**Background**

Research groups that prepare for work on the Moon and Mars need a vehicle to carry instruments over rough ground in field trials on Earth. A small vehicle firm will build it to order, each one for a single customer. The product is a four-wheeled planetary rover prototype, battery-driven and run by remote control or by its own computer. Customers fit their own payloads, which differ from trial to trial.

**Goals**

- Carry a payload of 275 kg, up to 450 mm wide and 500 mm long, as low as practicable. Payload frames bolt on with M10 screws at 100 mm pitch.
- Keep all four wheels on the ground with one of them on a rock 350 mm high.
- Clear rocks of 150 mm anywhere between the wheels, laden.
- Turn on the spot.
- Reach 3 m/s on level ground.
- Laden, climb 20° on firm ground and stand there with the power off. Come down 15° at 1 m/s, even with full batteries.
- Let the operator pitch the body 8° either way on even ground, to level or aim instruments.
- Give the operator a camera view from at least 1.7 m up, to all sides.
- Run 4 hours at an average of 900 W.

**Constraints**

- Five rovers a year.
- 300 kg without payload.
- At most 1.7 m long and 1.9 m wide, for the trailer.
- Outdoor use in dust and rain, IP54.
- Nominal supply 51.2 V.
- Emergency stop within reach on both sides, and by radio.
- Wearing parts and batteries must be changed in the field with hand tools.
- This is a premium product. Reliability on a remote site counts for more than the price of a part, but five a year must carry all preparation costs.

---

**What the ground asks for**

The mass budget is 300 kg plus 275 kg of payload. My piece estimates run over that, so I size everything for 612 kg, or 6.0 kN. Climbing 20° takes 2.05 kN. Rolling resistance at a tenth of the weight adds 0.56 kN, so the tyres must push with about 2.6 kN.

The 350 mm rock settles the suspension. Springs would have to give about 350 / 4 = 88 mm at every wheel, and the body would sway on them. I join the two wheels of each side by a rigid walking beam instead, pivoted at its middle, and hold the body at the mean angle of the two beams. No wheel needs a spring; large soft tyres take the small shocks. I buy 24 x 10-8 tyres, 610 mm across, on steel rims.

With the axles 872 mm apart, a 350 mm rock needs 24° between the beams. Each may swing 20° either way before it meets a polyurethane buffer. At 18° up on one side and 11° down on the other, a front wheel stands about 420 mm up.

Steered wheels would need up to four more motors and room for the tyres to swing, so I steer by skidding. That wants a wide, short vehicle: the track is 1,446 mm. At a friction of 0.7, turning on the spot takes 0.7 x 6.0 kN x 436 / 1,446 = 1.3 kN on each side. With rolling resistance that is about 480 N m at the wheels of a side.

**One drive for each side**

Four hub motors look simple, but when one wheel of a side hangs free the other must do all the work. Each hub would need a whole side's torque. One motor per side, chained to both wheels, sends the torque to whichever wheel grips.

The motor gives 8.2 N m. Three spur stages, 18:56, 17:53 and 17:52, make 29.7:1, which leaves 230 N m at the output after losses. The chains double it, to about 440 N m a side after their own losses. Both sides together push with about 2.9 kN, against the 2.6 kN needed. Turning on the spot goes slightly over the rated torque, but the peak is nearly three times that. At 6,500 rpm, with the field weakened, the wheels turn at 110 rpm, which is 3.5 m/s.

The drive sits outboard between the tyres, with about 25 mm to each. Its motor lies 118 mm above the output shaft. On the same axis, its 112 mm housing radius would reach below the beam, which goes down 105 mm; as it is, the housing's lower round has a radius of 97 mm.

The chains are sealed, size 630, with a breaking load of 48 kN. The 12-tooth sprocket has a pitch radius of 36.8 mm, so one chain that takes a whole side carries 6.3 kN at rated torque and 17.4 kN at peak. That leaves safeties of 7.7 and 2.8. The inner chain pulls 62 mm beyond the output bearing and puts about 29 kN on it at peak. A roller bearing NJ 209, rated 64 kN static, takes that and the gear force too.

Each axle runs in an eccentric carrier with a throw of 6.5 mm. Turning it moves the axle out by up to 13 mm, which takes up 2 % of chain wear without a tensioner. A hatch of 110 x 90 mm lets a mechanic feel, part and change the chain.

A spring-applied brake of 12 N m on each motor holds 12 x 29.7 x 2 / 0.305 = 2.3 kN a side. Its release screws lie under the can, so a dead rover can be pushed.

**Beams and pivots**

A welded beam would warp round the seats of its drive and axle carriers, so I mill each beam case from 6061 plate and close it with a 5 mm cover. At ten beams a year a casting pattern doesn't pay. An acetal slipper under the chains keeps a slack run off the aluminium.

A hollow 42CrMo4 trunnion carries each beam in two 32013 taper roller bearings. The worst steady case on level ground is one wheel carrying a whole side, 3.0 kN, while it scrubs sideways. At the outer bearing that bends the trunnion upright with 0.80 + 0.64 = 1.4 kN m and, since the wheel scrubs 436 mm from the pivot, sideways with 0.9 kN m. Together they make 1.7 kN m, or about 80 MPa in the 65 mm tube with its 45 mm bore. No shaft crosses the body, so the middle stays free for payload.

**A body with a hole in it**

A flat deck would put the payload's base above the arms. I make the body a U, 910 mm wide, and let the payload hang between its arms from two rails with M10 threads. The arms hold batteries in front and servo drives behind. An equipment box bolted into the open end, and a cross tie below, join the arms again.

The hull is one sheet of 4 mm 5052, laser-cut, folded and TIG-welded. The pivot seats are bored after welding, because the heat moves them. Lids sit on foam that shoulder screws squeeze from 1.5 to 1 mm, however hard they are tightened.

**Averaging and trimming with the same link**

A bar across the stern rocks on a central pin, and a tie rod runs from each end to a beam. A gear differential across the body would do the same job, but its shaft would cut through the payload bay. The right beam also has a front toe, which carries nothing.

Moving the bar's pin up or down pitches the body, so I put the pin on a 240 mm lever, turned by a 120 mm crank and a screw actuator of 110 mm stroke. That gives about 10° either way.

The worst steady load is all the weight on one axle line. The pin then carries 6.0 x 436 / 620 = 4.2 kN, and the actuator 8.4 kN at mid-stroke and about 9.1 kN at its end. It is rated at 15 kN and locks itself. The trim shaft sees about 144 MPa of torsion at its 33 mm neck.

The bar is an 80 x 50 x 4 mm box in 6061. Half the pin load at 505 mm bends it to about 55 MPa beside the centre hole with the rods upright; their forward lean, up to 22°, can roughly double that. The boss there is glued, since a weld would soften the bar where it is bent most.

**Making the rest**

Shafts and gears are turned and hobbed. The gears are 16MnCr5, hardened and left unground: some noise is acceptable, and grinding twenty sets a year, those of the spare drives included, is not. Gear and motor cases are milled, with ribs for cooling. Plates and lids are laser-cut. Bearings, motors, brakes, actuator, batteries, electronics and the pan-tilt camera are bought.

**Power, stopping and cables**

Two packs of 36 Ah would give 4.1 h when new and run flat, with no reserve for ageing. I take two of 51.2 V and 50 Ah, which hold 5.1 kWh and at 80 % of their capacity still give 2 x 51.2 x 50 x 0.8 / 900 = 4.6 h. Each weighs about 21 kg. On the footprint that the arms allow they are 236 mm high and rise 31 mm above the deck, so a hood of 2 mm sheet, 52 mm high, is TIG-welded into each battery lid.

Going down 15° laden at 1.5 m/s returns (1.55 - 0.58) kN x 1.5 m/s = 1.46 kW, which full batteries can't take. A brake chopper with a 1.5 kW resistor burns it in the open air of the bay.

There is a stop button on each arm and a stop relay in the radio. Opening any of them orders a quick stop; after 1.5 s the brakes set and the contactor opens. Motor cables cross each pivot as free arches, with plugs at the drive.

**Assembly and service**

The chassis is welded and bored first. Drives and axle units are built aside and bolted to the beams from outside. The beams slide into their pivots, then come trim, link, bow box, electronics, lids, mast and wheels. A battery lifts out once its lid, leads and clamp bar are off; the bow cables leave the arm behind it and stay plugged in.

The drive sprockets are one piece with the output shafts, and a worn one would mean opening the drive. So spare drives come with each rover, one for each side, because the two differ in which socket stands where. A drive bolts on from outside once the chains are parted.

**Check against the brief**

- Payload 275 kg: to be tested; the stresses worked above stay well under yield, which is about 500 MPa or more for the steel, 290 in shear, and 240 for the bar. The trim shaft's bending, and the rails, arms and welds under the payload, must still be worked out.
- Payload room: met, about 500 x 550 mm clear, with M10 threads at 100 mm pitch. Low: met, its base can hang level with the hull's underside, 335 mm above the ground, where a deck would put it at 546 mm.
- Rock of 350 mm: met, about 420 mm.
- Ground clearance 150 mm: met, just under 200 mm at the tie rods' lower ends, and an estimated 170 mm with the tyres squashed by the load.
- Turning on the spot: met for short turns, since 480 N m a side is just over the rated 440; how long one may last has to be worked out from the motor's overload curve. Tyre wear is the price of skidding.
- Speed: met, 3.5 m/s; at constant power the push there is 2.9 x 3,000 / 6,500 = 1.3 kN, against 0.6 kN of rolling resistance.
- Climb 20°: met, 2.9 kN against 2.6 kN. Standing there: met, 4.7 kN against 2.05 kN.
- Descent: 1.5 m/s by calculation; resistor heat to be tested.
- Pitch 8°: met on even ground, about 10°. With a wheel on a 350 mm rock only about 8° is left before a buffer, and less on a higher one.
- Camera: height met, 1.88 m with the body level and about 1.75 m with the nose pitched fully up. It pans 170° each way, so its field of view must cover the last 20° astern; to be tested.
- Four hours at 900 W: met by calculation, 4.6 h with the packs aged to 80 % of their capacity.
- Mass 300 kg: missed. I estimate about 337 kg, of which beams and drives make up more than a third.
- Size: met, 1,482 mm long with new chains, about 1,510 mm with the axles moved fully out, and 1,726 mm wide over the brake cans.
- IP54: to be tested. The trim linkage runs in the open and will collect grit; its rod ends and the link's plain bushes need boots or seals, which aren't in the model yet.
- Supply 51.2 V: met.
- Emergency stops: met by radio in the layout; timing to be tested. Missed on the sides: each button lies about 470 mm in, and a hand must cross the rear tyre to reach it.
- Field service: met for tyres, batteries and chains, though the chains are riveted and need a chain tool, and for the drive sprockets by changing the drive. Missed for the slippers and axle sprockets, which lie behind the beam covers.
- Five a year: no piece needs a mould or die. Cost: not costed; the preparation, with broaches for three sizes of spline, has yet to be priced and spread over the five.

The ratings of motor, brake, actuator, chopper and plugs, and the size of the packs, still need their suppliers' confirmation. Lifting is missed: there are no lifting eyes, and the payload rails aren't worked out for eye bolts.

The model that follows has none of these changes yet, and all four hold up its release:

1. Lifting: work out the rails, their screws and the arm walls for the rover hanging without payload from four rated eye bolts, then proof-load them. Until then nobody lifts by the rails.
2. Service: split each beam cover beside the trunnion and again beside the rear toe, where the tie rod's bolt must stay in to hold the body, and its slipper in two, so that slippers and axle sprockets come out with the beam in place. To be worked out are the seal where a split crosses the chain cavity, and how a slipper 57 mm wide gets past the arm's cheek, which stands 38 mm from the cover.
3. Mass: mill the beam, gear and motor cases thinner. That will hardly save the 37 kg now needed, so ask the buyer how heavy the rover may be.
4. Stop buttons: move them to where a hand reaches them from the side without crossing a tyre, however the beams stand. Brackets behind the rear tyres are the first place to try, since the trailer leaves about 190 mm of length.

design.py (build123d, millimetres) builds the pieces and their assembly, and ends with product, the parts list, where each made piece names the folder of its shop programs. Its other words: bodies: what moves as one, the first standing still; joins: how the copies of a body hold; joints: a tree, each at 0 in the pose drawn; stops: copies that meet at the end of a range; loops: pins that close a linkage; couples: gears, screws, belts and cables; rolls: how it runs on the floor; cables: drawn only; order: each copy with the way it comes from, and how far; show: about six seconds of the product at work; along: threaded on before the wire is fixed; yearly: how many are made in a year; spec: the ratings, loads, sizes and flows of such a product; drives: what moves each axis; tools: tool points with their payload. Part 1 of 5:

FILE: design.py
"""Juno: a four-wheeled, skid-steered planetary rover with walking beams, a differential link and pitch trim.

Chassis frame: x aft, y to the right, z up, origin on the beams' pivot line.
Beam frame: x along the beam, y up, z outboard from the chain case's outer face.
Stern frame: x to the right, y up, z aft from the stern wall.
"""
import math
from collections import defaultdict
from functools import cache

from build123d import *


LEFT, RIGHT = -1, 1
BEAM_ANGLE = {LEFT: 18, RIGHT: -11}  # nose up, against the chassis
BEAM_TRAVEL = 20
CAMERA_PAN = 45

# ---- Threads and fits
PITCH = {3: 0.5, 4: 0.7, 5: 0.8, 6: 1, 8: 1.25, 10: 1.5, 12: 1.75, 16: 2, 20: 2.5}
CLEAR = {3: 3.4, 4: 4.5, 5: 5.5, 6: 6.6, 8: 9, 10: 11, 12: 12.5, 16: 16.5}
K6, M6 = 0.01, 0.025  # shafts lie over size in ball and roller bearings, and in taper cones and pressed hubs
N7, P7 = 0.025, 0.04  # seats in aluminium lie under size for roller bearings and for taper cups
RUN = 0.06  # play of a shaft in a plain bush
SLIP = 0.1  # play of a spigot
KEYED = 0.02  # play of a keyed hub, and of a bearing ring that slides into place
BUSH_PRESS, SEAL_PRESS = 0.04, 0.25  # bushes and lip seals are sold over size
FLOAT = 0.2  # end play of a gear shaft between the ribs of its roller bearings
LEAD = 0.5  # lead-in chamfer
LARGE_GLAND, GLAND, SMALL_GLAND, GLAND_PITCH = 25, 20, 12, 1.5  # EN 60423 entries
GLANDS = {"Power": (LARGE_GLAND, 7, 15), "Signal": (GLAND, 7, 9), "Network": (GLAND, 7, 6), "Sensor": (SMALL_GLAND, 6, 4), "Camera": (SMALL_GLAND, 6, 6)}  # thread, its length, cable
ENTRY_BODIES = {LARGE_GLAND: (30, 28), GLAND: (24, 24), SMALL_GLAND: (14, 19)}  # across flats, high
# Sockets with pigtails, and their plugs: thread, its length, the socket's height, cable, the plug across and long
CONNECTORS = {"Power": (LARGE_GLAND, 9, 22, 15, 36, 85), "Signal": (LARGE_GLAND, 9, 22, 9, 30, 60), "Bow": (GLAND, 12, 18, 9, 26, 50), "Network": (GLAND, 12, 18, 6, 26, 50)}
PLUG_GRIP = 10  # of a plug's ring on its socket
CLINCH_HOLE = 8.7  # for M6 self-clinching nuts
CIRCLIP = {14: (13.4, 1), 16: (15.2, 1), 20: (19, 1.2), 25: (23.9, 1.2), 28: (26.6, 1.5), 32: (30.3, 1.5), 35: (33, 1.5)}  # DIN 471: groove, thickness
KEYWAY = {14: (5, 5, 3, 2.3), 20: (6, 6, 3.5, 2.8), 25: (8, 7, 4, 3.3)}  # DIN 6885: width, height, depth in shaft, in hub
BALL_BEARING = {6203: (17, 40, 12), 6204: (20, 47, 14)}
ROLLER_BEARING = {204: (20, 47, 14, 26.5, 29.7, 2.5), 209: (45, 85, 19, 54.5, 59, 3.5)}  # NJ: bore, outside, width, inner raceway, its rib across and wide
SEATS = {size: (outside + KEYED if size in BALL_BEARING else outside - N7, width) for size, (_, outside, width, *_) in (BALL_BEARING | ROLLER_BEARING).items()}
TAPER_BEARING = {32008: (40, 68, 19, 14.5), 32013: (65, 100, 23, 17.5)}  # bore, outside, width, cup
DEPTH = {"buffer": 31, "terminal lid": 8, "pivot cap": 10, "sensor": 7.5, "cover": 13, "trunnion": 24, "drive": 21, "case": 21, "socket": 12, "post": 11, "brake": 13, "can": 13, "pin": 20, "mast": 15,
         "case dowel": 14, "lid dowel": 12, "oil plug": 24, "carrier": 21, "cable post": 12, "pigtail": 35}  # of blind holes, by what goes into them
SEALS = {"Rotor": (32, 45, 6), "Output": (50, 72, 8), "Axle": (50, 72, 8), "Pivot": (80, 100, 10)}  # shaft, outside, width
LOCK_NUTS = {"Axle": (30, 1.5, 45, 7), "Pivot": (65, 2, 85, 12)}  # thread, pitch, outside, width
RELIEF, LIGHTENING, CLEVIS_PIN, DOWEL, DOWEL_HOLE = 36, 22, 16, 6, 5.98  # diameters
SPLINE_MODULE, SPLINE_ANGLE, SPLINE_PLAY = 1, 25, 0.12
AXLE_SPLINE, OUTPUT_SPLINE, SECOND_SPLINE = 36, 40, 32  # teeth

# ---- Chassis
NOSE = -720
STERN = 605
BAY_END = 375
HALF_WIDTH, ARM_WIDTH = 455, 130
HALF_BAY = HALF_WIDTH - ARM_WIDTH
ARM_MID = HALF_WIDTH - ARM_WIDTH / 2
HULL_LOW, HULL_TOP, HULL_T, HULL_BEND = 30, 235, 4, 5
FLOOR = HULL_LOW + HULL_T
WALL_T, BULKHEAD_T = 6, 8
DECK_T, DECK_RIM, LID_EDGE = 6, 16, 9
DECK = HULL_TOP + DECK_T
LID_T, STERN_DECK_T = 3, 12
FOAM_T, GASKET_T, GASKET_STOP = 1.5, 1, 10  # foam gaskets are squeezed as far as the shoulders of the lids' screws let them
SHOULDER = {4: (5.5, 6, 8.5, 2.4, 2.5), 5: (7, 7, 11, 2.7, 3)}  # shoulder screws to the sizes of DIN 923, by thread: shoulder, thread's length, head across and high, key
LID_HOLE = {d: sizes[0] + 0.5 for d, sizes in SHOULDER.items()}
BRIDGE = 100  # half length of the fixed deck over each pivot
BULKHEADS = (-110, 110, BAY_END)  # behind the beam's stops, and in line with the bay wall
BULKHEAD_WINDOW = [(-50, 105, 8), (38, 105, 12), (38, 164, 12), (-23, 225, 12), (-50, 225, 8)]  # outboard of the arm's middle, z, radius
BULKHEAD_SNIPE = (11, 7)  # wide and high: the top corners clear the deck's weld and the lid screws
STERN_WINDOW = (130, 110, 450, 160)  # long, high, x, z: cable way from arm to stern
TIE = (40, 25, 3)  # cross tie under the arms: wide, high, wall
TIE_X = -270
VENT = (-572, 115)
CHEEK_T, CHEEK_R = 8, 85
OUTER_CHEEK, INNER_CHEEK = (200, 40, 229), (120, 95, 140)  # half length, from and to which height
STOP_X, STOP_Y = 170, 536  # along the beam, and from the centre plane
STOP_BAR, BUFFER = (50, 40, 97), (50, 20)
STOP_LEG = (170, 25, 12, 12)  # it carries the bar's moment down to the floor: long, thick at the bar and at its foot, inner radius
DECK_GLANDS = {"Power": (-20, 352), "Signal": (20, ARM_MID)}  # x, y; the thick cable starts further in, for a wider arch
SENSOR_GLAND_Z = 165
BOW_GLAND = (-65, 172)  # behind the batteries, so that they lift out with nothing unplugged but their own leads
RAIL, RAIL_X, RAIL_Z, RAIL_PITCH = (600, 25, 30), 40, 205, 100  # payload rails
RAIL_THREADS = [(k - 2.5) * RAIL_PITCH for k in range(6)]
RAIL_SCREWS = (-280, -100, 0, 100, 280)
SOCKETS = {"Payload power socket": (70, 205), "Payload data socket": (110, 205), "Charging socket": (150, 205)}  # y, z; above the chopper's cool end

# ---- Bow box
BOW_FRONT, BOW_REAR, BOW_LOW, BOW_TOP, BOW_T, BOW_BEND = -645, -292, 28, 247, 3, 4
BOW_X, BOW_LENGTH = (BOW_FRONT + BOW_REAR) / 2, BOW_REAR - BOW_FRONT
BOW_END_T, BOW_SHIM = 6, (340, 195, 0.5)  # shims take up what the welded arms stray
BOW_HALF = HALF_BAY - BOW_SHIM[2]
BOW_BOLT_X, BOW_BOLT_Z = 158, (58, 139, 220)
BOW_BOLTS = [(BOW_X + e * BOW_BOLT_X, z) for e in (-1, 1) for z in BOW_BOLT_Z]
BOW_LINES = {LEFT: ("Bow", "Signal"), RIGHT: ("Network", "Network")}  # connector, gland
BOW_SOCKET_Y = 265  # on the box's rear wall, in the open bay
BOW_RAIL, BOW_RAIL_Y = (316, 20, 15), 280
BOW_RAIL_SCREWS = [(k - 3) * 50 for k in range(7)]
BOW_PLATE, BOW_PLATE_SCREW = (300, 600), 125
NAME_PLATE, NAME_PLATE_Z = (300, 146, 1.5), 148
NAME_SCREWS = [(y, z) for y in (-93, 93) for z in (-63, 63)]
ANTENNAS = [(100, -150), (100, 150)]

# ---- Lids: length, width, middle x, screws on the edges that run along x, and on those along y
LIDS = {"Battery": (-BRIDGE - NOSE, ARM_WIDTH, (NOSE - BRIDGE) / 2, 5, 2), "Drive": (STERN - BRIDGE, ARM_WIDTH, (STERN + BRIDGE) / 2, 4, 2),
        "Stern deck": (STERN - BAY_END, 2 * HALF_BAY - 2, (STERN + BAY_END) / 2, 3, 6), "Stern": (140, 262, 460, 2, 3), "Bow": (BOW_LENGTH, 2 * BOW_HALF, BOW_X, 3, 5)}
STERN_LID_Y = 177  # the stern deck stays on and carries mast, flag and isolator; a plain lid on each side opens over the board and over the fuses
STOP_BUTTON_X, BUTTON_HOLE = 540, 22.3
ISOLATOR = (560, 130)

# ---- Chain drive: sealed roller chain 630 (O-rings, greased for life)
CHAIN_PITCH, CHAIN_LINKS, ROLLER, CHAIN_PLATE = 19.05, 64, 11.91, 18
CHAIN_WIDTHS = (9.53, 14.3, 21.7)  # between inner plates, over them, over outer plates; the pins stand 1.7 proud on each side and are left out
DRIVE_TEETH, AXLE_TEETH, TOOTH_W = 12, 24, 9
DRIVE_TIP, AXLE_TIP = 80, 154
HALF_BASE = 436  # a new chain has 1.2 of slack
SPROCKET_IN, SPROCKET_OUT = -56, -20
CHAIN_Z = {-1: SPROCKET_IN + TOOTH_W / 2, 1: SPROCKET_OUT - TOOTH_W / 2}
ECCENTRIC, CARRIER_STEPS = 6.5, 30  # turning a carrier, hole by hole with its axle passing below, takes up 2 % of chain wear
CARRIER_X = HALF_BASE + ECCENTRIC

# ---- Walking beam
CASE_OUT, CASE_DEEP, CASE_FLOOR, COVER_T = 574, 68, 8, 5
BEAM_IN = -CASE_DEEP - COVER_T
BEAM_HALF, BEAM_NOSE = 105, 546
TOE, TOE_R, TOE_T = (620, -87), 18, 24
TOE_ENDS = {LEFT: (1,), RIGHT: (1, -1)}  # both beams have a rear toe for the tie rod; only the right one has a toe in front
PLAIN_END = [(500, -BEAM_HALF, 20), (BEAM_NOSE, -62, 15)]  # the left beam's nose, behind its tyre
TOE_WINDOW, TOE_WINDOW_D, TOE_SMALL_HOLE = (537, -74), 24, (577, -83)
TOE_NOTCH = [(493, -BEAM_HALF, 10), (523, -97, 10), (523, -58, 11), (BEAM_NOSE, -44, 10)]  # where the case steps down to the toe
CAVITY_R, WAIST, CAVITY_DIP = 85, (46, 66), (200, 430)  # the cavity deepens between these for the eccentric's throw
SLIPPER_TOP, SLIPPER_W, SLIPPER_GAP = [(5, -54), (195, -75), (385, -85)], 57, 0.3  # it clears a taut chain at every setting of the eccentric, and carries a slack one
SLIPPER_SCREWS, SLIPPER_HOLE, SLIPPER_SEAT = [(-100, -76), (100, -76)], 7, (11, 4.5)  # the holes let it grow with heat
CORD, CORD_GROOVE, CORD_LAND = 2, (2.6, 1.5), 3  # sealing cord of the cover
CAP, CAP_WINDOW = (104, 78, COVER_T), 64
CAP_SCREWS = [(x, y) for x in (-40, 40) for y in (-27, 27)]
HATCH, HATCH_WINDOW, HATCH_X, HATCH_Y = (142, 122, COVER_T), (110, 90, 20), 270, -24  # the chain is felt, parted and changed through it
HATCH_SCREWS = [(x, y) for x in (-62, 62) for y in (-52, 52)]
COVER_SCREWS = [(e * x, y) for e in (-1, 1) for x, y in [*[(x, y) for x in (110, 195, 280) for y in (-97, 97)], (365, -99), (365, 97), (465, 97), (535, 45), (535, -48), (503, -88)]]
TRUNNION_SCREWS = [(85 * math.cos(math.radians(a + b)), 85 * math.sin(math.radians(a + b))) for a in (90, 270) for b in (-24, -8, 8, 24)]
DRIVE_SCREWS = [(e * x, y) for e in (-1, 1) for x, y in ((124, 95), (112, -95), (60, -95))]  # from outside, into the case's walls
CARRIER_D, CARRIER_T, CARRIER_PAD, CARRIER_SEAL = 190, 14, 10, 112  # flange, the pad of the case under it, and the O-ring between them
CARRIER_HOLES = [(84 * math.cos(math.radians(a)), 84 * math.sin(math.radians(a))) for a in range(30, 390, 360 // CARRIER_STEPS)]
CARRIER_SCREWS = CARRIER_HOLES[::CARRIER_STEPS // 6]
SPIGOT = 100  # of carriers and gear case

# ---- Wheel: 24 x 10-8 tyre on an 8 x 7 rim, five 1/2-20 studs on 114.3
TYRE_R, CARCASS = 305, 8
TYRE_ARCS, TYRE_STEP = [(180, 27), (82, 90), (120, 135)], 9  # crown, shoulder and sidewall: radius, and the slope at which each ends; drawn in chords
RIBS, RIB_H, RIB_W = 28, 10, 22
RIB_LAG = {-4: 0, 4: 0, 23: 5.4, 50: 10, 77: 13.6, 112: 17}  # degrees by which a rib trails behind its point, by the slope of the section
RIB_FADE = (54, 108)  # between these slopes a rib sinks into the sidewall
BEAD_R, RIM_HALF, FLANGE_R, WELL_R, RIM_T, DISC_T = 101.5, 89, 116, 86, 2.5, 4
HUB_FACE, WHEEL_Z, WHEEL_PILOT = 146, 149, 60
STUD_D, STUD_HOLE = 12.7, 13
STUDS = [(57.15 * math.cos(math.radians(a)), 57.15 * math.sin(math.radians(a))) for a in range(0, 360, 72)]

# ---- Axle unit. Turned outlines are (diameter, z, chamfer)
AXLE_CONES = (-4, 116)  # backs of the two cones
AXLE_SEAL_Z, HUB_BACK, AXLE_SEAT = 120, 132, TAPER_BEARING[32008][1] - P7
AXLE_HOLE = (16, 150)  # in the nose: across, floor
AXLE_SPLINE_Z, AXLE_WASHER = (-53, -23), (31, 56, 4)
AXLE = [(0, -70), (30, -70, 1.2), (30, SPROCKET_IN), (27.6, SPROCKET_IN), (27.6, AXLE_SPLINE_Z[0]), (38, AXLE_SPLINE_Z[0], LEAD), (38, AXLE_SPLINE_Z[1]), (33, AXLE_SPLINE_Z[1]), (33, -7), (40 + M6, -7, LEAD), (40 + M6, 17), (39.5, 18), (39.5, 94), (40 + M6, 95),
        (40 + M6, AXLE_CONES[1]), (50, AXLE_CONES[1], 1), (50, HUB_BACK), (140, HUB_BACK, 1), (140, HUB_FACE, 1), (WHEEL_PILOT, HUB_FACE), (WHEEL_PILOT, 153, 1), (36, 153), (36, 168, 2), (AXLE_HOLE[0], 168), AXLE_HOLE, (0, AXLE_HOLE[1])]
CARRIER_BARREL, CARRIER_BORE, CARRIER_TOP, NIPPLE_Z = 88, 60, CARRIER_PAD + CARRIER_T, 50
CONE_FRONTS = (AXLE_CONES[0] + TAPER_BEARING[32008][2], AXLE_CONES[1] - TAPER_BEARING[32008][2])
CARRIER_BLANK = CARRIER_D + 2 * ECCENTRIC + 1  # spigot and flange are cut from this, off the axle's line
CARRIER = [(AXLE_SEAT, -CASE_FLOOR, LEAD), (CARRIER_BLANK, -CASE_FLOOR), (CARRIER_BLANK, CARRIER_TOP), (CARRIER_BARREL, CARRIER_TOP), (CARRIER_BARREL, 130, 1), (72, 130, 1), (72, AXLE_SEAL_Z), (AXLE_SEAT, AXLE_SEAL_Z, LEAD),
           (AXLE_SEAT, CONE_FRONTS[1]), (CARRIER_BORE, CONE_FRONTS[1]), (CARRIER_BORE, CONE_FRONTS[0]), (AXLE_SEAT, CONE_FRONTS[0])]
CONE_SPACER = [(40.2, CONE_FRONTS[0], 0.3), (46, CONE_FRONTS[0], 0.3), (46, CONE_FRONTS[1], 0.3), (40.2, CONE_FRONTS[1], 0.3)]  # faced to set the end play, so that the nut is drawn up hard
AXLE_SPACER = [(40.2, SPROCKET_OUT, LEAD), (50, SPROCKET_OUT, LEAD), (50, AXLE_CONES[0], LEAD), (40.2, AXLE_CONES[0], LEAD)]
SPROCKET_HOLES = [(46 * math.cos(math.radians(a)), 46 * math.sin(math.radians(a))) for a in range(30, 390, 60)]
SPROCKET_L = SPROCKET_OUT - SPROCKET_IN


def tooth_band(tip, z):
    """The rim of a sprocket, from z outward, narrowing to the tips."""
    return [(tip - CHAIN_PITCH, z), (tip, z + 2), (tip, z + TOOTH_W - 2), (tip - CHAIN_PITCH, z + TOOTH_W)]


AXLE_SPROCKET = [(34, 0), *tooth_band(AXLE_TIP, 0), (58, TOOTH_W), (58, SPROCKET_L, 1), (34, SPROCKET_L)]

# ---- Beam pivot, z from the centre plane
PIVOT_D, PIVOT_ENDS, PIVOT_CONES, PIVOT_SEAL_Z = 130, (309, 484), (340, 470), 472
PIVOT_CUPS, PIVOT_SEAT = (PIVOT_CONES[0] + 23, PIVOT_CONES[1] - 23), TAPER_BEARING[32013][1] - P7
COVER_FACE = CASE_OUT + BEAM_IN
TRUNNION_BACK, TRUNNION_END, TRUNNION_PILOT = COVER_FACE - 14, 322, 70
TRUNNION_SEAT = TAPER_BEARING[32013][0] - KEYED  # the cones only rock, so they slide on: with the nut off, the beam draws out by hand
PIVOT_HOUSING = [(PIVOT_SEAT, PIVOT_ENDS[0], 1), (PIVOT_D, PIVOT_ENDS[0], 1), (PIVOT_D, PIVOT_ENDS[1], 1), (PIVOT_SEAT, PIVOT_ENDS[1], 1),
                 (PIVOT_SEAT, PIVOT_CUPS[1]), (90, PIVOT_CUPS[1]), (90, PIVOT_CUPS[0]), (PIVOT_SEAT, PIVOT_CUPS[0])]
MAGNET, MAGNET_SEAT, HOLDER_SEAT, TRUNNION_HOLE, TRUNNION_THREAD = (12, 5), 12.1, (25, 10), (45, 345), 339
MAGNET_HOLDER = [(0, MAGNET[1]), (MAGNET_SEAT, MAGNET[1]), (MAGNET_SEAT, 0), (HOLDER_SEAT[0] - SLIP, 0, LEAD), (HOLDER_SEAT[0] - SLIP, HOLDER_SEAT[1], LEAD), (0, HOLDER_SEAT[1])]
TRUNNION = [(0, TRUNNION_END + HOLDER_SEAT[1]), (HOLDER_SEAT[0], TRUNNION_END + HOLDER_SEAT[1]), (HOLDER_SEAT[0], TRUNNION_END), (65, TRUNNION_END, 1.5), (65, TRUNNION_THREAD), (62, TRUNNION_THREAD),
            (62, 343), (TRUNNION_SEAT, 343, LEAD), (TRUNNION_SEAT, 365), (64.5, 366), (64.5, 444), (TRUNNION_SEAT, 445), (TRUNNION_SEAT, PIVOT_CONES[1]), (80, PIVOT_CONES[1], 1), (80, TRUNNION_BACK),
            (190, TRUNNION_BACK, 1), (190, COVER_FACE, 1), (TRUNNION_PILOT - 0.2, COVER_FACE), (TRUNNION_PILOT - 0.2, COVER_FACE + 4, LEAD),
            (TRUNNION_HOLE[0], COVER_FACE + 4, 1), TRUNNION_HOLE, (0, TRUNNION_HOLE[1])]
PIVOT_CAP_Z = PIVOT_ENDS[0] - 5
PIVOT_CAP = [(20.1, PIVOT_CAP_Z, LEAD), (PIVOT_D, PIVOT_CAP_Z, 1), (PIVOT_D, PIVOT_ENDS[0]), (PIVOT_SEAT - SLIP, PIVOT_ENDS[0]), (PIVOT_SEAT - SLIP, PIVOT_ENDS[0] + 7, LEAD), (20.1, PIVOT_ENDS[0] + 7)]
PIVOT_CAP_SCREWS = [(57.5 * math.cos(math.radians(a)), 57.5 * math.sin(math.radians(a))) for a in range(45, 405, 90)]
SENSOR_SCREWS, SENSOR_T = [(-22, 0), (22, 0)], 12

# ---- Drive unit. Gear stages are (module, pinion, wheel)
STAGES = [(1.5, 18, 56), (2, 17, 53), (2.5, 17, 52)]
BACKLASH = 0.08  # off each gear's teeth
CENTRES = [m * (a + b) / 2 for m, a, b in STAGES]
MOTOR = (0, 118)
SECOND_SHAFT = (CENTRES[2] * math.cos(math.radians(114)), CENTRES[2] * math.sin(math.radians(114)))
REACH = math.dist(SECOND_SHAFT, MOTOR)
FIRST_WAY = math.atan2(MOTOR[1] - SECOND_SHAFT[1], MOTOR[0] - SECOND_SHAFT[0]) - math.acos((CENTRES[1] ** 2 + REACH ** 2 - CENTRES[0] ** 2) / (2 * CENTRES[1] * REACH))
FIRST_SHAFT = (SECOND_SHAFT[0] + CENTRES[1] * math.cos(FIRST_WAY), SECOND_SHAFT[1] + CENTRES[1] * math.sin(FIRST_WAY))
DRIVE_TOP = 184
DRIVE_LOW_R, DRIVE_HIGH_R, DRIVE_HIGH_Y = 97, 112, 71  # the housing is egg-shaped over its ribs: round about the output shaft, and wider round the motor
DRIVE_BLANK = ((-DRIVE_HIGH_R - 2, -DRIVE_LOW_R - 2), (DRIVE_HIGH_R + 2, DRIVE_HIGH_Y + DRIVE_HIGH_R + 2))  # the plate that motor case and end shield are cut from
DRIVE_FOOT, FOOT_T = [(124, -BEAM_HALF, 12), (124, -66, 15), (102, -30, 40), (118, 62, 30), (138, 84, 12), (138, 108, 12), (58, DRIVE_TOP, 20)], 12
GEAR_FLOOR, GEAR_LID, MOTOR_FLOOR, MOTOR_TOP, SHIELD_TOP, CAN_FOOT, FIN_TOP, BRAKE_Z, CAN_END = 20, 97, 117, 192, 198, 202, 218, 226, 289
FIN_PITCH, FIN_GAP, FIN_CROWN, RIB_FOOT = 25, 17, 18, 38  # the fins cross the end face, curve over its edge, and run down both sides as ribs
FIN_ROWS = [MOTOR[1] - k * FIN_PITCH for k in range(8)]  # the middle of each gap, from the motor's axis down
SIDE_ROOTS = [88, 96, 97, 88, 84, 75, 69, 53]  # how near each gap comes to the housing's middle on its sides
FACE_ROOTS = [40, 40, 0, 0, 60, 60, 60, 0]  # and on its end face; 0 runs right across
KEEL_GAPS = (22, -72)  # two more gaps run along the underside: x, and the y of their root
CAN_ROOM, CAN_NOTCH, SCREW_ROOM = 140, 80, 18  # the fins keep off the can and the screws' heads
SOCKET_PAD, DRAIN_PAD, PAD_FLANK = (80, 62), (24, -99), 20  # flats on the gear case: wide, and to which z or y
# The gears run in synthetic gear oil ISO VG 150, filled to the level plug, where both fast wheels dip. Ports are (outward angle, from the output shaft, to one side, z, long)
DRIVE_FLANK = math.degrees(math.asin((DRIVE_HIGH_R - DRIVE_LOW_R) / DRIVE_HIGH_Y))
OIL_PORTS = {"filler": (90, DRIVE_TOP, 0, 50, 46), "level": (180 + DRIVE_FLANK, DRIVE_LOW_R, -58, 27, 40), "drain": (270, -DRAIN_PAD[1], 0, 27, 32)}
OIL_PLUG, PLUG_RING = (12, 1.5), (12.2, 16, 1.5)
ROTOR_SEAL_Z, ROTOR_BEARING_Z, BEARING_BOSS, WAVE_WASHER = 102, 110, (58, 124), (33.2, 39.6, 0.5, 1.9)  # the boss is across, top; the washer bore, outside, thick, high
CASE_SCREWS = [(e * x, y) for e in (-1, 1) for x, y in ((44, -69.5), (81, 30.5), (54, 159))]
CASE_DOWELS = [(0, -84), (-34, 165)]
DOWEL_SLOT = [tuple(b + e * 0.5 * (b - a) / math.dist(*CASE_DOWELS) for a, b in zip(*CASE_DOWELS)) for e in (-1, 1)]  # the second dowel only clocks the motor case
SOCKET_X, SOCKET_Z, DUCT_Y = 20, 22.5, 160  # the sockets stand on top of the gear case, and a slanted duct leads from under each to the motor case
DUCTS, DUCT_D = [(-70, 139), (70, 139)], 14
CABLE_POST, POST_SCREWS = (40, 6, 128, 310), [(0, 140), (0, 168)]  # wide, thick, from and to which height; it holds both cables above their plugs
CLIP_Y, CLIP_W, CLIP_TAB, CLIP_SPACER = 296, 15, 2, (6.4, 12, 12)
CHANNEL, CHANNEL_R, LEAD_SLOT, SHIELD_SPIGOT = [DUCTS[1], (73, 118), (73, 78)], 10.5, (24, 22), 4
TERMINAL_ROOM = [((0, -14), 55, (38, 20), 34), ((0, 20), 34, (38, 20), 34), ((40, 20), 24, CHANNEL[-1], 18)]  # its right half, as pairs of circles; it leads into the channels
TERMINAL_LID, TERMINAL_Y, TERMINAL_WINDOW = (116, 72, 3), -12, (90, 48)
TERMINAL_SCREWS = [(x, y) for x in (-51, 51) for y in (-29, 29)]
POSTS, POST_TOP = [(-26, TERMINAL_Y), (26, TERMINAL_Y)], 168
STATOR_D, STATOR_BORE, STATOR_L, STATOR_Z, WINDING, ROTOR_BORE, AIR_GAP = 115, 87, 50, 126, 6.5, 72, 0.6
BRAKE_D, BRAKE_L, ENCODER_D, ENCODER_L, ENCODER_HUB, ENCODER_SET_Z = 103, 44, 36, 14, 18, 6
BRAKE_SCREWS = [(45 * math.cos(math.radians(a)), 45 * math.sin(math.radians(a))) for a in (90, 210, 330)]  # spring brake of size 08: three M5 on 90
BRAKE_HUB, BRAKE_BORE = (30, 4, 24), 32  # the hub is across, from, to; its circlip goes in through the bore
ENCODER_SCREWS, RELEASE_SCREWS = [(-23, 0), (23, 0)], [(15, 26), (-15, -26)]  # with the can off, the release screws draw the brake open, to push or tow a dead rover
CAN_D, CAN_BORE, CAN_RING, CAN_FLOOR, CAN_SCREW_Z, CAN_SCREW_ANGLES = 108, 104, 118, CAN_END - 3, 217, (0, 180)  # its wall is thin, so that the brake fits
LEAD_DUCT, LEAD_DUCT_D, LEAD_WAY = (0, MOTOR[1] - 47), 8, (20, 11, 8)  # the way is long, wide, deep
PINION_WAY, SHAFT_WAY = 38, 30
JOURNAL = 20 + K6
OUTPUT_JOURNAL, OUTPUT_BEARING_Z, FIRST_SEAT = ROLLER_BEARING[209][0] + K6, GEAR_FLOOR - ROLLER_BEARING[209][2], 25 + M6
OUTPUT_SPLINE_Z, SECOND_SPLINE_Z, HUB_SHIM = (31, 56), (66, 80), (20.1, 28, 2)
OUTPUT_HUB, SECOND_HUB, FIRST_HUB, ROTOR_HUB_Z = (GEAR_FLOOR, 58), (52, 82), (73, 93), (BEARING_BOSS[1] + HUB_SHIM[2], STATOR_Z + STATOR_L + 2)
WHEEL_FACES = [(73, 87), (52, 70), (22, 48)]
PINION_FACES = [(71.5, 87.5), (51, 71), (21, 49)]
TIPS = [(m * (a + 2), m * (b + 2)) for m, a, b in STAGES]


def clip_groove(d, z, way=1):
    """The groove of a circlip that bears on a face at z."""
    ends = sorted((z, z + way * (CIRCLIP[d][1] + 0.1)))
    return [(d - KEYED, ends[0]), (CIRCLIP[d][0], ends[0]), (CIRCLIP[d][0], ends[1]), (d - KEYED, ends[1])]


def journal_end(z):
    """The outboard end of a gear shaft, from its shoulder."""
    return [(JOURNAL, z), (JOURNAL, z + 13.5, LEAD), (0, z + 13.5)]


DRIVE_SHAFT = [(0, SPROCKET_IN), *tooth_band(DRIVE_TIP, SPROCKET_IN), (51, SPROCKET_IN + TOOTH_W), (51, SPROCKET_OUT - TOOTH_W), *tooth_band(DRIVE_TIP, SPROCKET_OUT - TOOTH_W), (50, SPROCKET_OUT), (50, OUTPUT_BEARING_Z, 1),
               (OUTPUT_JOURNAL, OUTPUT_BEARING_Z), (OUTPUT_JOURNAL, GEAR_FLOOR - 3), (37, GEAR_FLOOR), (37, OUTPUT_SPLINE_Z[0]), (42, OUTPUT_SPLINE_Z[0]), (42, OUTPUT_SPLINE_Z[1], LEAD), (35 - KEYED, OUTPUT_SPLINE_Z[1]),
               *clip_groove(35, OUTPUT_HUB[1]), (35 - KEYED, 63), (28, 67), (28, GEAR_LID, LEAD), *journal_end(GEAR_LID)]
SECOND_PINION = [(0, 6.5), (JOURNAL, 6.5, LEAD), (JOURNAL, GEAR_FLOOR), (27, GEAR_FLOOR), (27, PINION_FACES[2][0]), (TIPS[2][0], PINION_FACES[2][0], LEAD), (TIPS[2][0], PINION_FACES[2][1], LEAD), (36, PINION_FACES[2][1]),
                 (36, SECOND_HUB[0]), (30, SECOND_HUB[0]), (30, SECOND_HUB[0] + 3), (29, SECOND_HUB[0] + 3.5), (29, SECOND_SPLINE_Z[0]), (34, SECOND_SPLINE_Z[0]), (34, SECOND_SPLINE_Z[1], LEAD), (28 - KEYED, SECOND_SPLINE_Z[1]),
                 *clip_groove(28, SECOND_HUB[1]), (28 - KEYED, GEAR_LID, LEAD), *journal_end(GEAR_LID)]
FIRST_PINION = [(0, 6.5), (JOURNAL, 6.5, LEAD), (JOURNAL, GEAR_FLOOR), (25, GEAR_FLOOR, LEAD), (25, PINION_FACES[1][0]), (TIPS[1][0], PINION_FACES[1][0], LEAD), (TIPS[1][0], PINION_FACES[1][1], LEAD), (28.5, PINION_FACES[1][1]),
                (28.5, FIRST_HUB[0]), (FIRST_SEAT, FIRST_HUB[0]), (FIRST_SEAT, FIRST_HUB[1]), *clip_groove(25, FIRST_HUB[1])[1:], (25 - KEYED, GEAR_LID, LEAD), *journal_end(GEAR_LID)]
ROTOR_SHAFT = [(0, PINION_FACES[0][0]), (TIPS[0][0], PINION_FACES[0][0], LEAD), (TIPS[0][0], PINION_FACES[0][1], LEAD), (23, PINION_FACES[0][1]), (23, ROTOR_SEAL_Z - 1), (SEALS["Rotor"][0], ROTOR_SEAL_Z - 1, 1.2),
               (SEALS["Rotor"][0], ROTOR_BEARING_Z - 1.5), (26, ROTOR_BEARING_Z - 1.5), (26, ROTOR_BEARING_Z), (JOURNAL, ROTOR_BEARING_Z),
               (JOURNAL, BEARING_BOSS[1]), (20 - KEYED, BEARING_BOSS[1]), *clip_groove(20, ROTOR_HUB_Z[1]), (20 - KEYED, MOTOR_TOP, 0.3), (17 + K6, MOTOR_TOP), (17 + K6, MOTOR_TOP + 13), (16.5, MOTOR_TOP + 14), (16.5, BRAKE_Z + BRAKE_HUB[1], LEAD),
               (14 - KEYED, BRAKE_Z + BRAKE_HUB[1]), *clip_groove(14, BRAKE_Z + BRAKE_HUB[2]), (14 - KEYED, 255, LEAD), (10, 255), (10, 281, LEAD), (0, 281)]
FIRST_WHEEL = [(25, FIRST_HUB[0], LEAD), (TIPS[0][1], FIRST_HUB[0], LEAD), (TIPS[0][1], WHEEL_FACES[0][1], LEAD), (42, WHEEL_FACES[0][1]), (42, FIRST_HUB[1], LEAD), (25, FIRST_HUB[1], LEAD)]
SECOND_WHEEL = [(30, SECOND_HUB[0], LEAD), (TIPS[1][1], SECOND_HUB[0], LEAD), (TIPS[1][1], WHEEL_FACES[1][1], LEAD), (46, WHEEL_FACES[1][1]), (46, SECOND_HUB[1], LEAD), (30, SECOND_HUB[1])]
OUTPUT_WHEEL = [(38, OUTPUT_HUB[0]), (56, OUTPUT_HUB[0]), (56, WHEEL_FACES[2][0]), (TIPS[2][1], WHEEL_FACES[2][0], LEAD), (TIPS[2][1], WHEEL_FACES[2][1], LEAD), (56, WHEEL_FACES[2][1]), (56, OUTPUT_HUB[1], LEAD), (38, OUTPUT_HUB[1])]
OUTPUT_WHEEL_HOLES = [(42 * math.cos(math.radians(a)), 42 * math.sin(math.radians(a))) for a in range(0, 360, 60)]
ROTOR_HUB = [(20, ROTOR_HUB_Z[0], LEAD), (BEARING_BOSS[0] + 4, ROTOR_HUB_Z[0]), (BEARING_BOSS[0] + 4, STATOR_Z - 5), (77, STATOR_Z - 5, LEAD), (77, STATOR_Z - 2), (ROTOR_BORE - 0.04, STATOR_Z - 2),
             (ROTOR_BORE - 0.04, ROTOR_HUB_Z[1], LEAD), (20, ROTOR_HUB_Z[1], LEAD)]
KEYS = {"First": (25, 83, 18), "Rotor": (20, 148, 32), "Brake": (14, 240, 16)}  # shaft, middle, length
CAN_SEAL_Z = BRAKE_Z - 3
BRAKE_COVER = [(CAN_D + 0.1, CAN_FOOT, 1), (CAN_RING, CAN_FOOT, LEAD), (CAN_RING, 231, 2), (CAN_D, 231), (CAN_D, CAN_END, 2), (0, CAN_END), (0, CAN_FLOOR), (CAN_BORE, CAN_FLOOR), (CAN_BORE, BRAKE_Z + 1), (CAN_D + 0.1, BRAKE_Z + 1),
               (CAN_D + 0.1, CAN_SEAL_Z + 1.4), (CAN_D + 3.1, CAN_SEAL_Z + 1.4), (CAN_D + 3.1, CAN_SEAL_Z - 1.4), (CAN_D + 0.1, CAN_SEAL_Z - 1.4)]

# ---- Differential and pitch trim, in the stern frame
TRIM_AT, LEVER_L, LEVER_MID, CRANK_L = (235, 186), 240, 10, 120
FLANGE_D, FLANGE_Z, FLANGE_T, LEVER_PILOT = 96, 4, 12, (40, 8)  # the lever is bolted to a flange that is one piece with the trim shaft
LEVER_Z, LEVER_T, PIN_THREAD = FLANGE_Z + FLANGE_T, 20, (18, 1.5)
LEVER_HUB, LEVER_SEAT, LEVER_DOWEL = 104, (17.5, 10.5), (10, 28)  # the seats sink the screws' heads, for the link to pass
LEVER_PIN, *LEVER_SCREWS = [(38 * math.cos(math.radians(a)), 38 * math.sin(math.radians(a))) for a in range(180, 540, 40)]
LEVER_WAY, CRANK_WAY = 180 - LEVER_MID, -90
LINK, LINK_HALF, LINK_EYE, LINK_HUB = (80, 50, 4), 505, 22, 44  # high, wide, wall
LINK_Z = LEVER_Z + LEVER_T + 4.5
ROD_L, ROD_END_H, ROD_SEAT, ROD_BALL_W = 318, 66, 46, 21
TOE_GAP = 6
LINK_FORK, FORK_TILT = 450, 15  # the rods lean 8 to 22 degrees forward, so the forks' bolts are set square to the middle of that
FORK_COLLAR, FORK_SPIGOT, FORK_CHEEK, FORK_GAP = (8, 92, 68), 12, 12, ROD_BALL_W + 2 * TOE_GAP  # the collar is thick, high, wide
TOE_SPACER = [(16.2, 0), (19.4, 0), (22, 2), (34, 3.5), (34, TOE_GAP, 0.3), (16.2, TOE_GAP, 1)]  # narrow at the ball, broad on the aluminium and under the bolt's head
TOE_WASHER, TOE_BOLT_THREAD = (17, 30, 3), 38  # all four rod ends have the same bolt, spacers and washers, tightened to 120 N m
STROKE, CLOSED, ACTUATOR_AT, ACTUATOR_EYE = 110, 320, (-140, 88), 32
CRANK_Z, CRANK_ARM, CRANK_GAP = (-82, -30), 9.8, 80
ACTUATOR_Z = sum(CRANK_Z) / 2
BAY_WALL_Z = BAY_END + HULL_T - STERN
FRONT_FLANGE = (BAY_WALL_Z - HULL_T - 8, BAY_WALL_Z - HULL_T)  # it lies on the bay's side of the wall, and goes on after the shaft's circlip
TRIM_SCREWS = [(36 * math.cos(math.radians(a)), 36 * math.sin(math.radians(a))) for a in range(0, 360, 60)]
TRIM_SPIGOT, TRIM_FLOAT, TRIM_SEAL = 54, 1, (36.9, -13)  # the front bearing is set in line before it is tightened; the O-ring's groove
THRUST_T, TRIM_END_PLAY = 2, 0.4
REAR_BEARING = [(44, CRANK_Z[1] + THRUST_T + TRIM_END_PLAY, LEAD), (58, CRANK_Z[1] + THRUST_T + TRIM_END_PLAY, LEAD), (58, -16), (88, -16, LEAD), (88, -HULL_T, LEAD), (TRIM_SPIGOT - 0.3, -HULL_T), (TRIM_SPIGOT - 0.3, 2, LEAD), (44, 2, LEAD)]
FRONT_BEARING = [(0, FRONT_FLANGE[0]), (88, FRONT_FLANGE[0], LEAD), (88, FRONT_FLANGE[1], LEAD), (TRIM_SPIGOT - TRIM_FLOAT, FRONT_FLANGE[1]),
                 (TRIM_SPIGOT - TRIM_FLOAT, BAY_WALL_Z + 28, 1), (34, BAY_WALL_Z + 28, LEAD), (34, BAY_WALL_Z + 2), (0, BAY_WALL_Z + 2)]
TRIM_SHAFT = [(0, BAY_WALL_Z + 5), (30 - RUN, BAY_WALL_Z + 5, 1), (30 - RUN, BAY_WALL_Z + 33), (32 - KEYED, BAY_WALL_Z + 34), *clip_groove(32, CRANK_Z[0], -1), (32 - KEYED, CRANK_Z[0] + 1), (38, CRANK_Z[0] + 1, LEAD), (38, -41), (33, -41), (33, -30),
              (40 - RUN, -30, 1), (40 - RUN, TRIM_SEAL[1] - 1.4), (TRIM_SEAL[0], TRIM_SEAL[1] - 1.4), (TRIM_SEAL[0], TRIM_SEAL[1] + 1.4), (40 - RUN, TRIM_SEAL[1] + 1.4), (40 - RUN, FLANGE_Z),
              (FLANGE_D, FLANGE_Z, LEAD), (FLANGE_D, LEVER_Z, LEAD), (LEVER_PILOT[0] - 0.03, LEVER_Z), (LEVER_PILOT[0] - 0.03, LEVER_Z + LEVER_PILOT[1], LEAD), (0, LEVER_Z + LEVER_PILOT[1])]
PIN_END = LINK_Z + LINK[1] + 5.8
CENTRE_PIN = [(0, LEVER_Z), (PIN_THREAD[0], LEVER_Z, 1), (PIN_THREAD[0], LEVER_Z + LEVER_T - 2), (16, LEVER_Z + LEVER_T - 2), (16, LEVER_Z + LEVER_T), (42, LEVER_Z + LEVER_T, 0.3), (42, LINK_Z - 1.5, 0.3), (25 - RUN, LINK_Z - 1.5), (25 - RUN, PIN_END, 1), (0, PIN_END)]
LINK_BOSS = [(28, 0, LEAD), (LINK_HUB - 0.1, 0, LEAD), (LINK_HUB - 0.1, LINK[1]), (56, LINK[1]), (56, LINK[1] + 4, LEAD), (28, LINK[1] + 4, LEAD)]
TIE_ROD = [(0, ROD_SEAT), (25, ROD_SEAT, 1), (25, ROD_L - ROD_SEAT, 1), (0, ROD_L - ROD_SEAT)]
CLEVIS_BASE, CLEVIS_BACK = (120, 90, 12), (ACTUATOR_Z + HULL_T, 8)  # the back lies on the stern wall

# ---- Mast, camera and flag
MAST_X, MAST_D, MAST_WALL, MAST_L = 560, 57, 3, 1190
STERN_TOP = DECK + GASKET_T + STERN_DECK_T
MAST_FOOT, MAST_BOLTS, MAST_BOLT_HOLE, MAST_WAY, SOCKET_D = 23, (42, 92), 8.5, 40, 70
MAST_SOCKET = [(MAST_WAY, 0, 1), (88, 0, LEAD), (88, MAST_FOOT, 1), (SOCKET_D, MAST_FOOT), (SOCKET_D, 110, 1), (MAST_D + 0.2, 110, 1), (MAST_D + 0.2, MAST_FOOT), (MAST_WAY, MAST_FOOT, 1)]
MAST_FLATS, MAST_SLIT, MAST_DRAIN = 66, (5, 30), (6, 4)  # the slit is wide, and ends at z; the drain likewise
MAST_SCREWS = [(x, y) for x in (-20, 20) for y in (-32, 32)]
HEAD_D, HEAD_TOP, HEAD_FLANGE, HEAD_SCREW_Z, HEAD_SCREW_WAY = 84, 11, 7, -14, -125
CAMERA_LEAD_WAY, CAMERA_LEAD_Z = -18, (HEAD_TOP + 22, -38)  # from the top of the mast
CAMERA_SOCKET_X, LEAD_OUT_Z = 460, 130  # the lead leaves the mast above its socket, and plugs in on the open deck
MAST_GLANDS = [(CAMERA_LEAD_WAY, MAST_L + CAMERA_LEAD_Z[1]), (180, LEAD_OUT_Z - MAST_FOOT)]
MAST_HEAD = [(MAST_D + 0.2, -28, 1), (HEAD_D, -28, 5), (HEAD_D, HEAD_TOP - HEAD_FLANGE), (124, HEAD_TOP - HEAD_FLANGE, 1), (124, HEAD_TOP, LEAD), (0, HEAD_TOP), (0, 0), (MAST_D + 0.2, 0)]
CAMERA_SCREWS = [(52 * math.cos(math.radians(a)), 52 * math.sin(math.radians(a))) for a in (60, 180, 300)]
CAMERA_BASE, CAMERA_HEAD, CAMERA_TILT_Z, CAMERA_SLOT = 48, (90, 92), 54, 58
STAFF_AT, STAFF_D, STAFF_L, STAFF_FOOT = (575, -85), 8, 785, 22
STAFF_HOLDER = [(0, 0), (24, 0, LEAD), (24, 70, 2), (STAFF_D + 0.1, 70), (STAFF_D + 0.1, STAFF_FOOT), (0, STAFF_FOOT)]
FLAG_L, FLAG_H, FLAG_T, FLAG_TIP_DROP, FLAG_BELLY, FLAG_SLEEVE, FLAG_WAY = 450, 210, 0.5, 28, 168, 320, -90
FLAG_LOOP_W = 15
FLAG_LOOPS = [-k * (FLAG_H - FLAG_LOOP_W) / 2 for k in range(3)]  # the upper edge of each loop round the staff

# ---- Electrics
BATTERY, BATTERY_X, TRAY, BATTERY_BOLT = (530, 90, 236), -411, (574, 95, 40, 2), 271  # the nuts of the two rods stop the battery fore and aft
CLAMP_BAR = (574, 30, 8)
HOOD = (2, 52)  # of the battery lids: wall, and height from the lid's underside; it clears the rods
SERVO, SERVO_X = (200, 90, 50), 250
SERVO_SOCKETS = {"plus": (75, 14, 8), "minus": (75, -14, 8), "CAN": (45, 0, 7), "Power": (-50, 0, 15), "Signal": (-78, 0, 9)}  # place, cable
SERVO_SCREWS = [(x, y) for x in (-85, 85) for y in (-30, 30)]
CHOPPER, CHOPPER_AT, CHOPPER_FOOT = (130, 440, 75), (-70, 108), (4, 20)  # high, long, deep; it hangs on the bay wall at y, z, with its resistor in the open air; the foot is thick, and ends in ears
CHOPPER_SCREWS, CHOPPER_BOSS = [(x, y) for x in (-45, 45) for y in (-210, 210)], (40, 172, 44, 8)  # the boss goes through the wall, sealed: place, across, long
CHOPPER_SOCKETS = {"plus": (49, 162, 8), "minus": (49, 182, 8), "fault": (28, 172, 4)}
RELAY, RELAY_AT, RELAY_SOCKET = (120, 90, 50), (460, -ARM_MID), (-24, 0, 8)  # in the left arm
RELAY_SCREWS = [(x, y) for x in (-45, 45) for y in (-30, 30)]
PLATE_T, MOUNT_H = 4, 20
STERN_PLATE, STERN_PLATE_AT = (118, 490), (452, -55)
MOUNTS = [(x, y) for x in (-50, 50) for y in (-236, 207)]
BOARD, BOARD_AT, BOARD_T, STANDOFF_H = (100, 110), (0, -172), 1.6, 10
BOARD_SCREWS = [(x, y) for x in (-45, 45) for y in (-50, 50)]
PLUGS = {"safety": (-16, -38), "left sensor": (5.5, -38), "left drive": (22, -38), "left stop": (39.5, -38), "bow": (41, -6), "charger": (41, 21),
         "supply": (-33, 38), "contactor": (-21, 38), "right battery": (-7, 38), "right drive": (10.5, 38), "right sensor": (27, 38), "right stop": (39.5, 38),
         "left battery": (-3, -49.5), "chopper": (-5, 48), "trim": (10, 48)}
BATTERY_WELL, BATTERY_SOCKETS = (60, 28, 140), {"minus": (245, -30, 8), "plus": (245, 30, 8), "CAN in": (218, -24, 4), "CAN out": (218, 24, 4)}  # touch-proof sockets face up in a well at each rear corner
TERMINAL_BLOCK, SWITCH_DEPTH = (84, 36, 16), 47
# Units on the two plates: length, width, height, place on the plate
UNITS = {"Branch fuses": (84, 34, 30, (0, -88)), "Converter 24 V": (90, 60, 40, (0, -34)), "Payload converter": (90, 60, 40, (0, 32)), "Trim driver": (80, 38, 28, (0, 86)), "Contactor": (56, 52, 60, (0, 136)),
         "Main fuse": (76, 30, 30, (0, 181)), "Negative bar": (92, 22, 20, (0, 230)),
         "Computer": (200, 140, 60, (10, 0)), "Network switch": (110, 80, 35, (-65, 180)), "Radio": (100, 70, 30, (80, -180)), "Navigation unit": (70, 60, 35, (80, 180)), "Converter 12 V": (110, 70, 35, (-65, -180)),
         "Junction block": (76, 40, 30, (20, -255))}
STERN_UNITS, BOW_UNITS = list(UNITS)[:7], list(UNITS)[7:]
UNIT_EAR, UNIT_FOOT = 12, 3
UNIT_SOCKETS = defaultdict(list)  # where the cables plug in

SUBTRACT = Mode.SUBTRACT
UPWARD = (Align.CENTER, Align.CENTER, Align.MIN)
DOWNWARD = (Align.CENTER, Align.CENTER, Align.MAX)
FLIP = Rot(180, 0, 0)


# ================================================================ Sketches and cutters
def level(z):
    return Plane.XY.offset(z)


def polar(r, angle):
    return r * math.cos(math.radians(angle)), r * math.sin(math.radians(angle))


def on_top(z, spots):
    return [Pos(x, y, z) for x, y in spots]


def from_below(z, spots):
    return [Pos(x, y, z) * FLIP for x, y in spots]


def chamfered(points):
    """A turned outline as (radius, z), with its chamfers cut."""
    flat, out = [(p[0] / 2, p[1]) for p in points], []
    for k, p in enumerate(points):
        if len(p) == 2:
            out.append(flat[k])
        for other in (flat[k - 1], flat[(k + 1) % len(flat)]) if len(p) == 3 else ():
            share = p[2] / math.dist(flat[k], other)
            out.append(tuple(a + (b - a) * share for a, b in zip(flat[k], other)))
    return [p for k, p in enumerate(out) if math.dist(p, out[k - 1]) > 1e-6]


def section_of(points):
    """The half section of a turned piece, to revolve about z."""
    with BuildSketch(Plane.XZ) as half:
        Polygon(*chamfered(points), align=None)
    return half.sketch

def outline(points, plane=Plane.XY):
    """A polygon; a third number at a corner is its radius."""
    with BuildSketch(plane) as face:
        Polygon(*[p[:2] for p in points], align=None)
        for p in points:
            if len(p) == 3:
                fillet(face.vertices().sort_by_distance(p[:2])[0], p[2])
    return face.sketch


def both_ends(points):
    """An outline from its right half."""
    return [*points, *[(-p[0], *p[1:]) for p in reversed(points)]]


def belt_line(a, ra, b, rb, plane=Plane.XY):
    """Two circles and what lies between their outer tangents."""
    way, spread = math.degrees(math.atan2(b[1] - a[1], b[0] - a[0])), math.degrees(math.acos((ra - rb) / math.dist(a, b)))
    a, b = Vector(a), Vector(b)
    with BuildSketch(plane) as face:
        with BuildLine():
            ThreePointArc(a + polar(ra, way + spread), a + polar(ra, way + 180), a + polar(ra, way - spread))
            Line(a + polar(ra, way - spread), b + polar(rb, way - spread))
            ThreePointArc(b + polar(rb, way - spread), b + polar(rb, way), b + polar(rb, way + spread))
            Line(b + polar(rb, way + spread), a + polar(ra, way + spread))
        make_face()
    return face.sketch


def tap_drill(d, pitch=None):
    return round(d - (pitch or PITCH[d]) + 0.001, 1)


@cache
def tapped(d, depth, pitch=None):
    """A blind thread and its core hole, down from z = 0."""
    with BuildPart() as hole:
        Cylinder(d / 2, depth, align=DOWNWARD)
        Cylinder(tap_drill(d, pitch) / 2, depth + 2 * (pitch or PITCH[d]), align=DOWNWARD)
    return hole.part


@cache
def drilled(d, depth):
    with BuildPart() as hole:
        Cylinder(d / 2, depth, align=DOWNWARD)
    return hole.part


@cache
def seat(d, depth, relief=0):
    """A bored seat with its lead-in, down from z = 0; the relief keeps a bearing's inner ring off the floor."""
    floor = [(relief, -depth), (relief, -depth - 1), (0, -depth - 1)] if relief else [(0, -depth)]
    with BuildPart() as hole:
        revolve(section_of([(0, 0), (d + 2 * LEAD, 0), (d, -LEAD), (d, -depth), *floor]), Axis.Z)
    return hole.part


def flank(module, teeth, angle, thinner, r):
    """Half the angle that an involute tooth spans at radius r."""
    involute = lambda a: math.tan(a) - a
    pitch_r, pressure = module * teeth / 2, math.radians(angle)
    return math.degrees((math.pi * module / 2 - thinner) / 2 / pitch_r + involute(pressure) - involute(math.acos(min(1, pitch_r * math.cos(pressure) / r))))


def tooth_gaps(module, teeth, angle, thinner, z):
    """The gaps that a hob cuts; a tooth stands on +x."""
    pitch_r, half = module * teeth / 2, 180 / teeth
    root, tip = pitch_r - 1.25 * module, pitch_r + 1.1 * module
    start = max(root, pitch_r * math.cos(math.radians(angle)))
    side = lambda r, way: polar(r, half + way * (half - flank(module, teeth, angle, thinner, r)))
    with BuildSketch(mode=Mode.PRIVATE) as gap:
        with BuildLine():
            for way in (-1, 1):
                ThreePointArc(side(start, way), side(pitch_r, way), side(tip, way))
                if start > root:
                    Line(side(root, way), side(start, way))
            Line(side(root, -1), side(root, 1))
            Polyline(side(tip, -1), polar(tip + module, half), side(tip, 1))
        make_face()
    with BuildSketch(level(z)) as gaps:
        with PolarLocations(0, teeth):
            add(gap.sketch)
    return gaps.sketch


def spline_hole(teeth):
    """The outline of the spline broach."""
    pitch_r = SPLINE_MODULE * teeth / 2
    radii = (pitch_r - 0.98 * SPLINE_MODULE, pitch_r, pitch_r + 1.1 * SPLINE_MODULE)
    return [polar(r, 360 * k / teeth + way * flank(SPLINE_MODULE, teeth, SPLINE_ANGLE, -SPLINE_PLAY, r)) for k in range(teeth) for way in (-1, 1) for r in radii[::-way]]


def sprocket_gaps(teeth, tip_d, z):
    """Roller seats and flanks to ISO 606; a gap lies on +x."""
    seat_r, flank_r, span = 0.505 * ROLLER, 0.12 * ROLLER * (teeth + 2), 70 - 45 / teeth
    roller = Vector(CHAIN_PITCH / 2 / math.sin(math.pi / teeth), 0)
    end, centre = roller + polar(seat_r, 180 - span), roller + polar(seat_r + flank_r, 180 - span)
    sweep = next(a for a in range(5, 90) if (centre + polar(flank_r, a - span)).length > tip_d / 2 + 0.2)
    mid, tip = centre + polar(flank_r, sweep / 2 - span), centre + polar(flank_r, sweep - span)
    with BuildSketch(mode=Mode.PRIVATE) as gap:
        with BuildLine():
            ThreePointArc(end, roller - (seat_r, 0), (end.X, -end.Y))
            ThreePointArc(end, mid, tip)
            ThreePointArc((end.X, -end.Y), (mid.X, -mid.Y), (tip.X, -tip.Y))
            Polyline(tip, (tip_d / 2 + 3, 0), (tip.X, -tip.Y))
        make_face()
    with BuildSketch(level(z)) as gaps:
        with PolarLocations(0, teeth):
            add(gap.sketch)
    return gaps.sketch


def key_seat(name):
    """The sketch of a shaft's keyway, on its floor, facing +x."""
    d, middle, length = KEYS[name]
    with BuildSketch(Plane((d / 2 - KEYWAY[d][2], 0, middle), (0, 0, 1), (1, 0, 0))) as slot:
        SlotOverall(length, KEYWAY[d][0])
    return slot.sketch


def hub_keyway(d, z):
    width, top = KEYWAY[d][0], d / 2 + KEYWAY[d][3]
    return outline([(0, -width / 2), (top, -width / 2), (top, width / 2), (0, width / 2)], level(z))


def fold(at, outward, t, r):
    """The section of a right-angled bend that starts from a floor's underside at the point given."""
    with BuildSketch(Plane(at, outward, Vector(outward).cross(Vector(0, 0, 1)))) as bend:
        with Locations((0, r + t)):
            Circle(r + t)
            Circle(r, mode=SUBTRACT)
        Rectangle(r + t, r + t, align=Align.MIN, mode=Mode.INTERSECT)
    return bend.sketch


def trough(width, height, t, r, plane):
    """The section of a folded U that stands on the plane's origin."""
    half = width / 2
    return outline(both_ends([(half, 0, r + t), (half, height), (half - t, height), (half - t, t, r)]), plane)


def lid_screws(name):
    length, width, _, along, across = LIDS[name]
    x, y = length / 2 - LID_EDGE, width / 2 - LID_EDGE
    return [(x * (2 * i / (along - 1) - 1), y * (2 * j / (across - 1) - 1)) for i in range(along) for j in range(across) if i in (0, along - 1) or j in (0, across - 1)]


def lid_window(name):
    with BuildSketch() as window:
        RectangleRounded(LIDS[name][0] - 2 * DECK_RIM, LIDS[name][1] - 2 * DECK_RIM, 5)
    return window.sketch


def unit_screws(name):
    """The holes in a unit's ears, about its own middle."""
    length, width = UNITS[name][:2]
    return [(e * (length + UNIT_EAR) / 2, y) for e in (-1, 1) for y in ((-width / 2 + 10, width / 2 - 10) if width >= 100 else (0,))]


def on_plate(name, z=0):
    return Pos(*UNITS[name][3], z)


def plate_threads(names):
    return [tuple((on_plate(name) * Pos(x, y)).position)[:2] for name in names for x, y in unit_screws(name)]
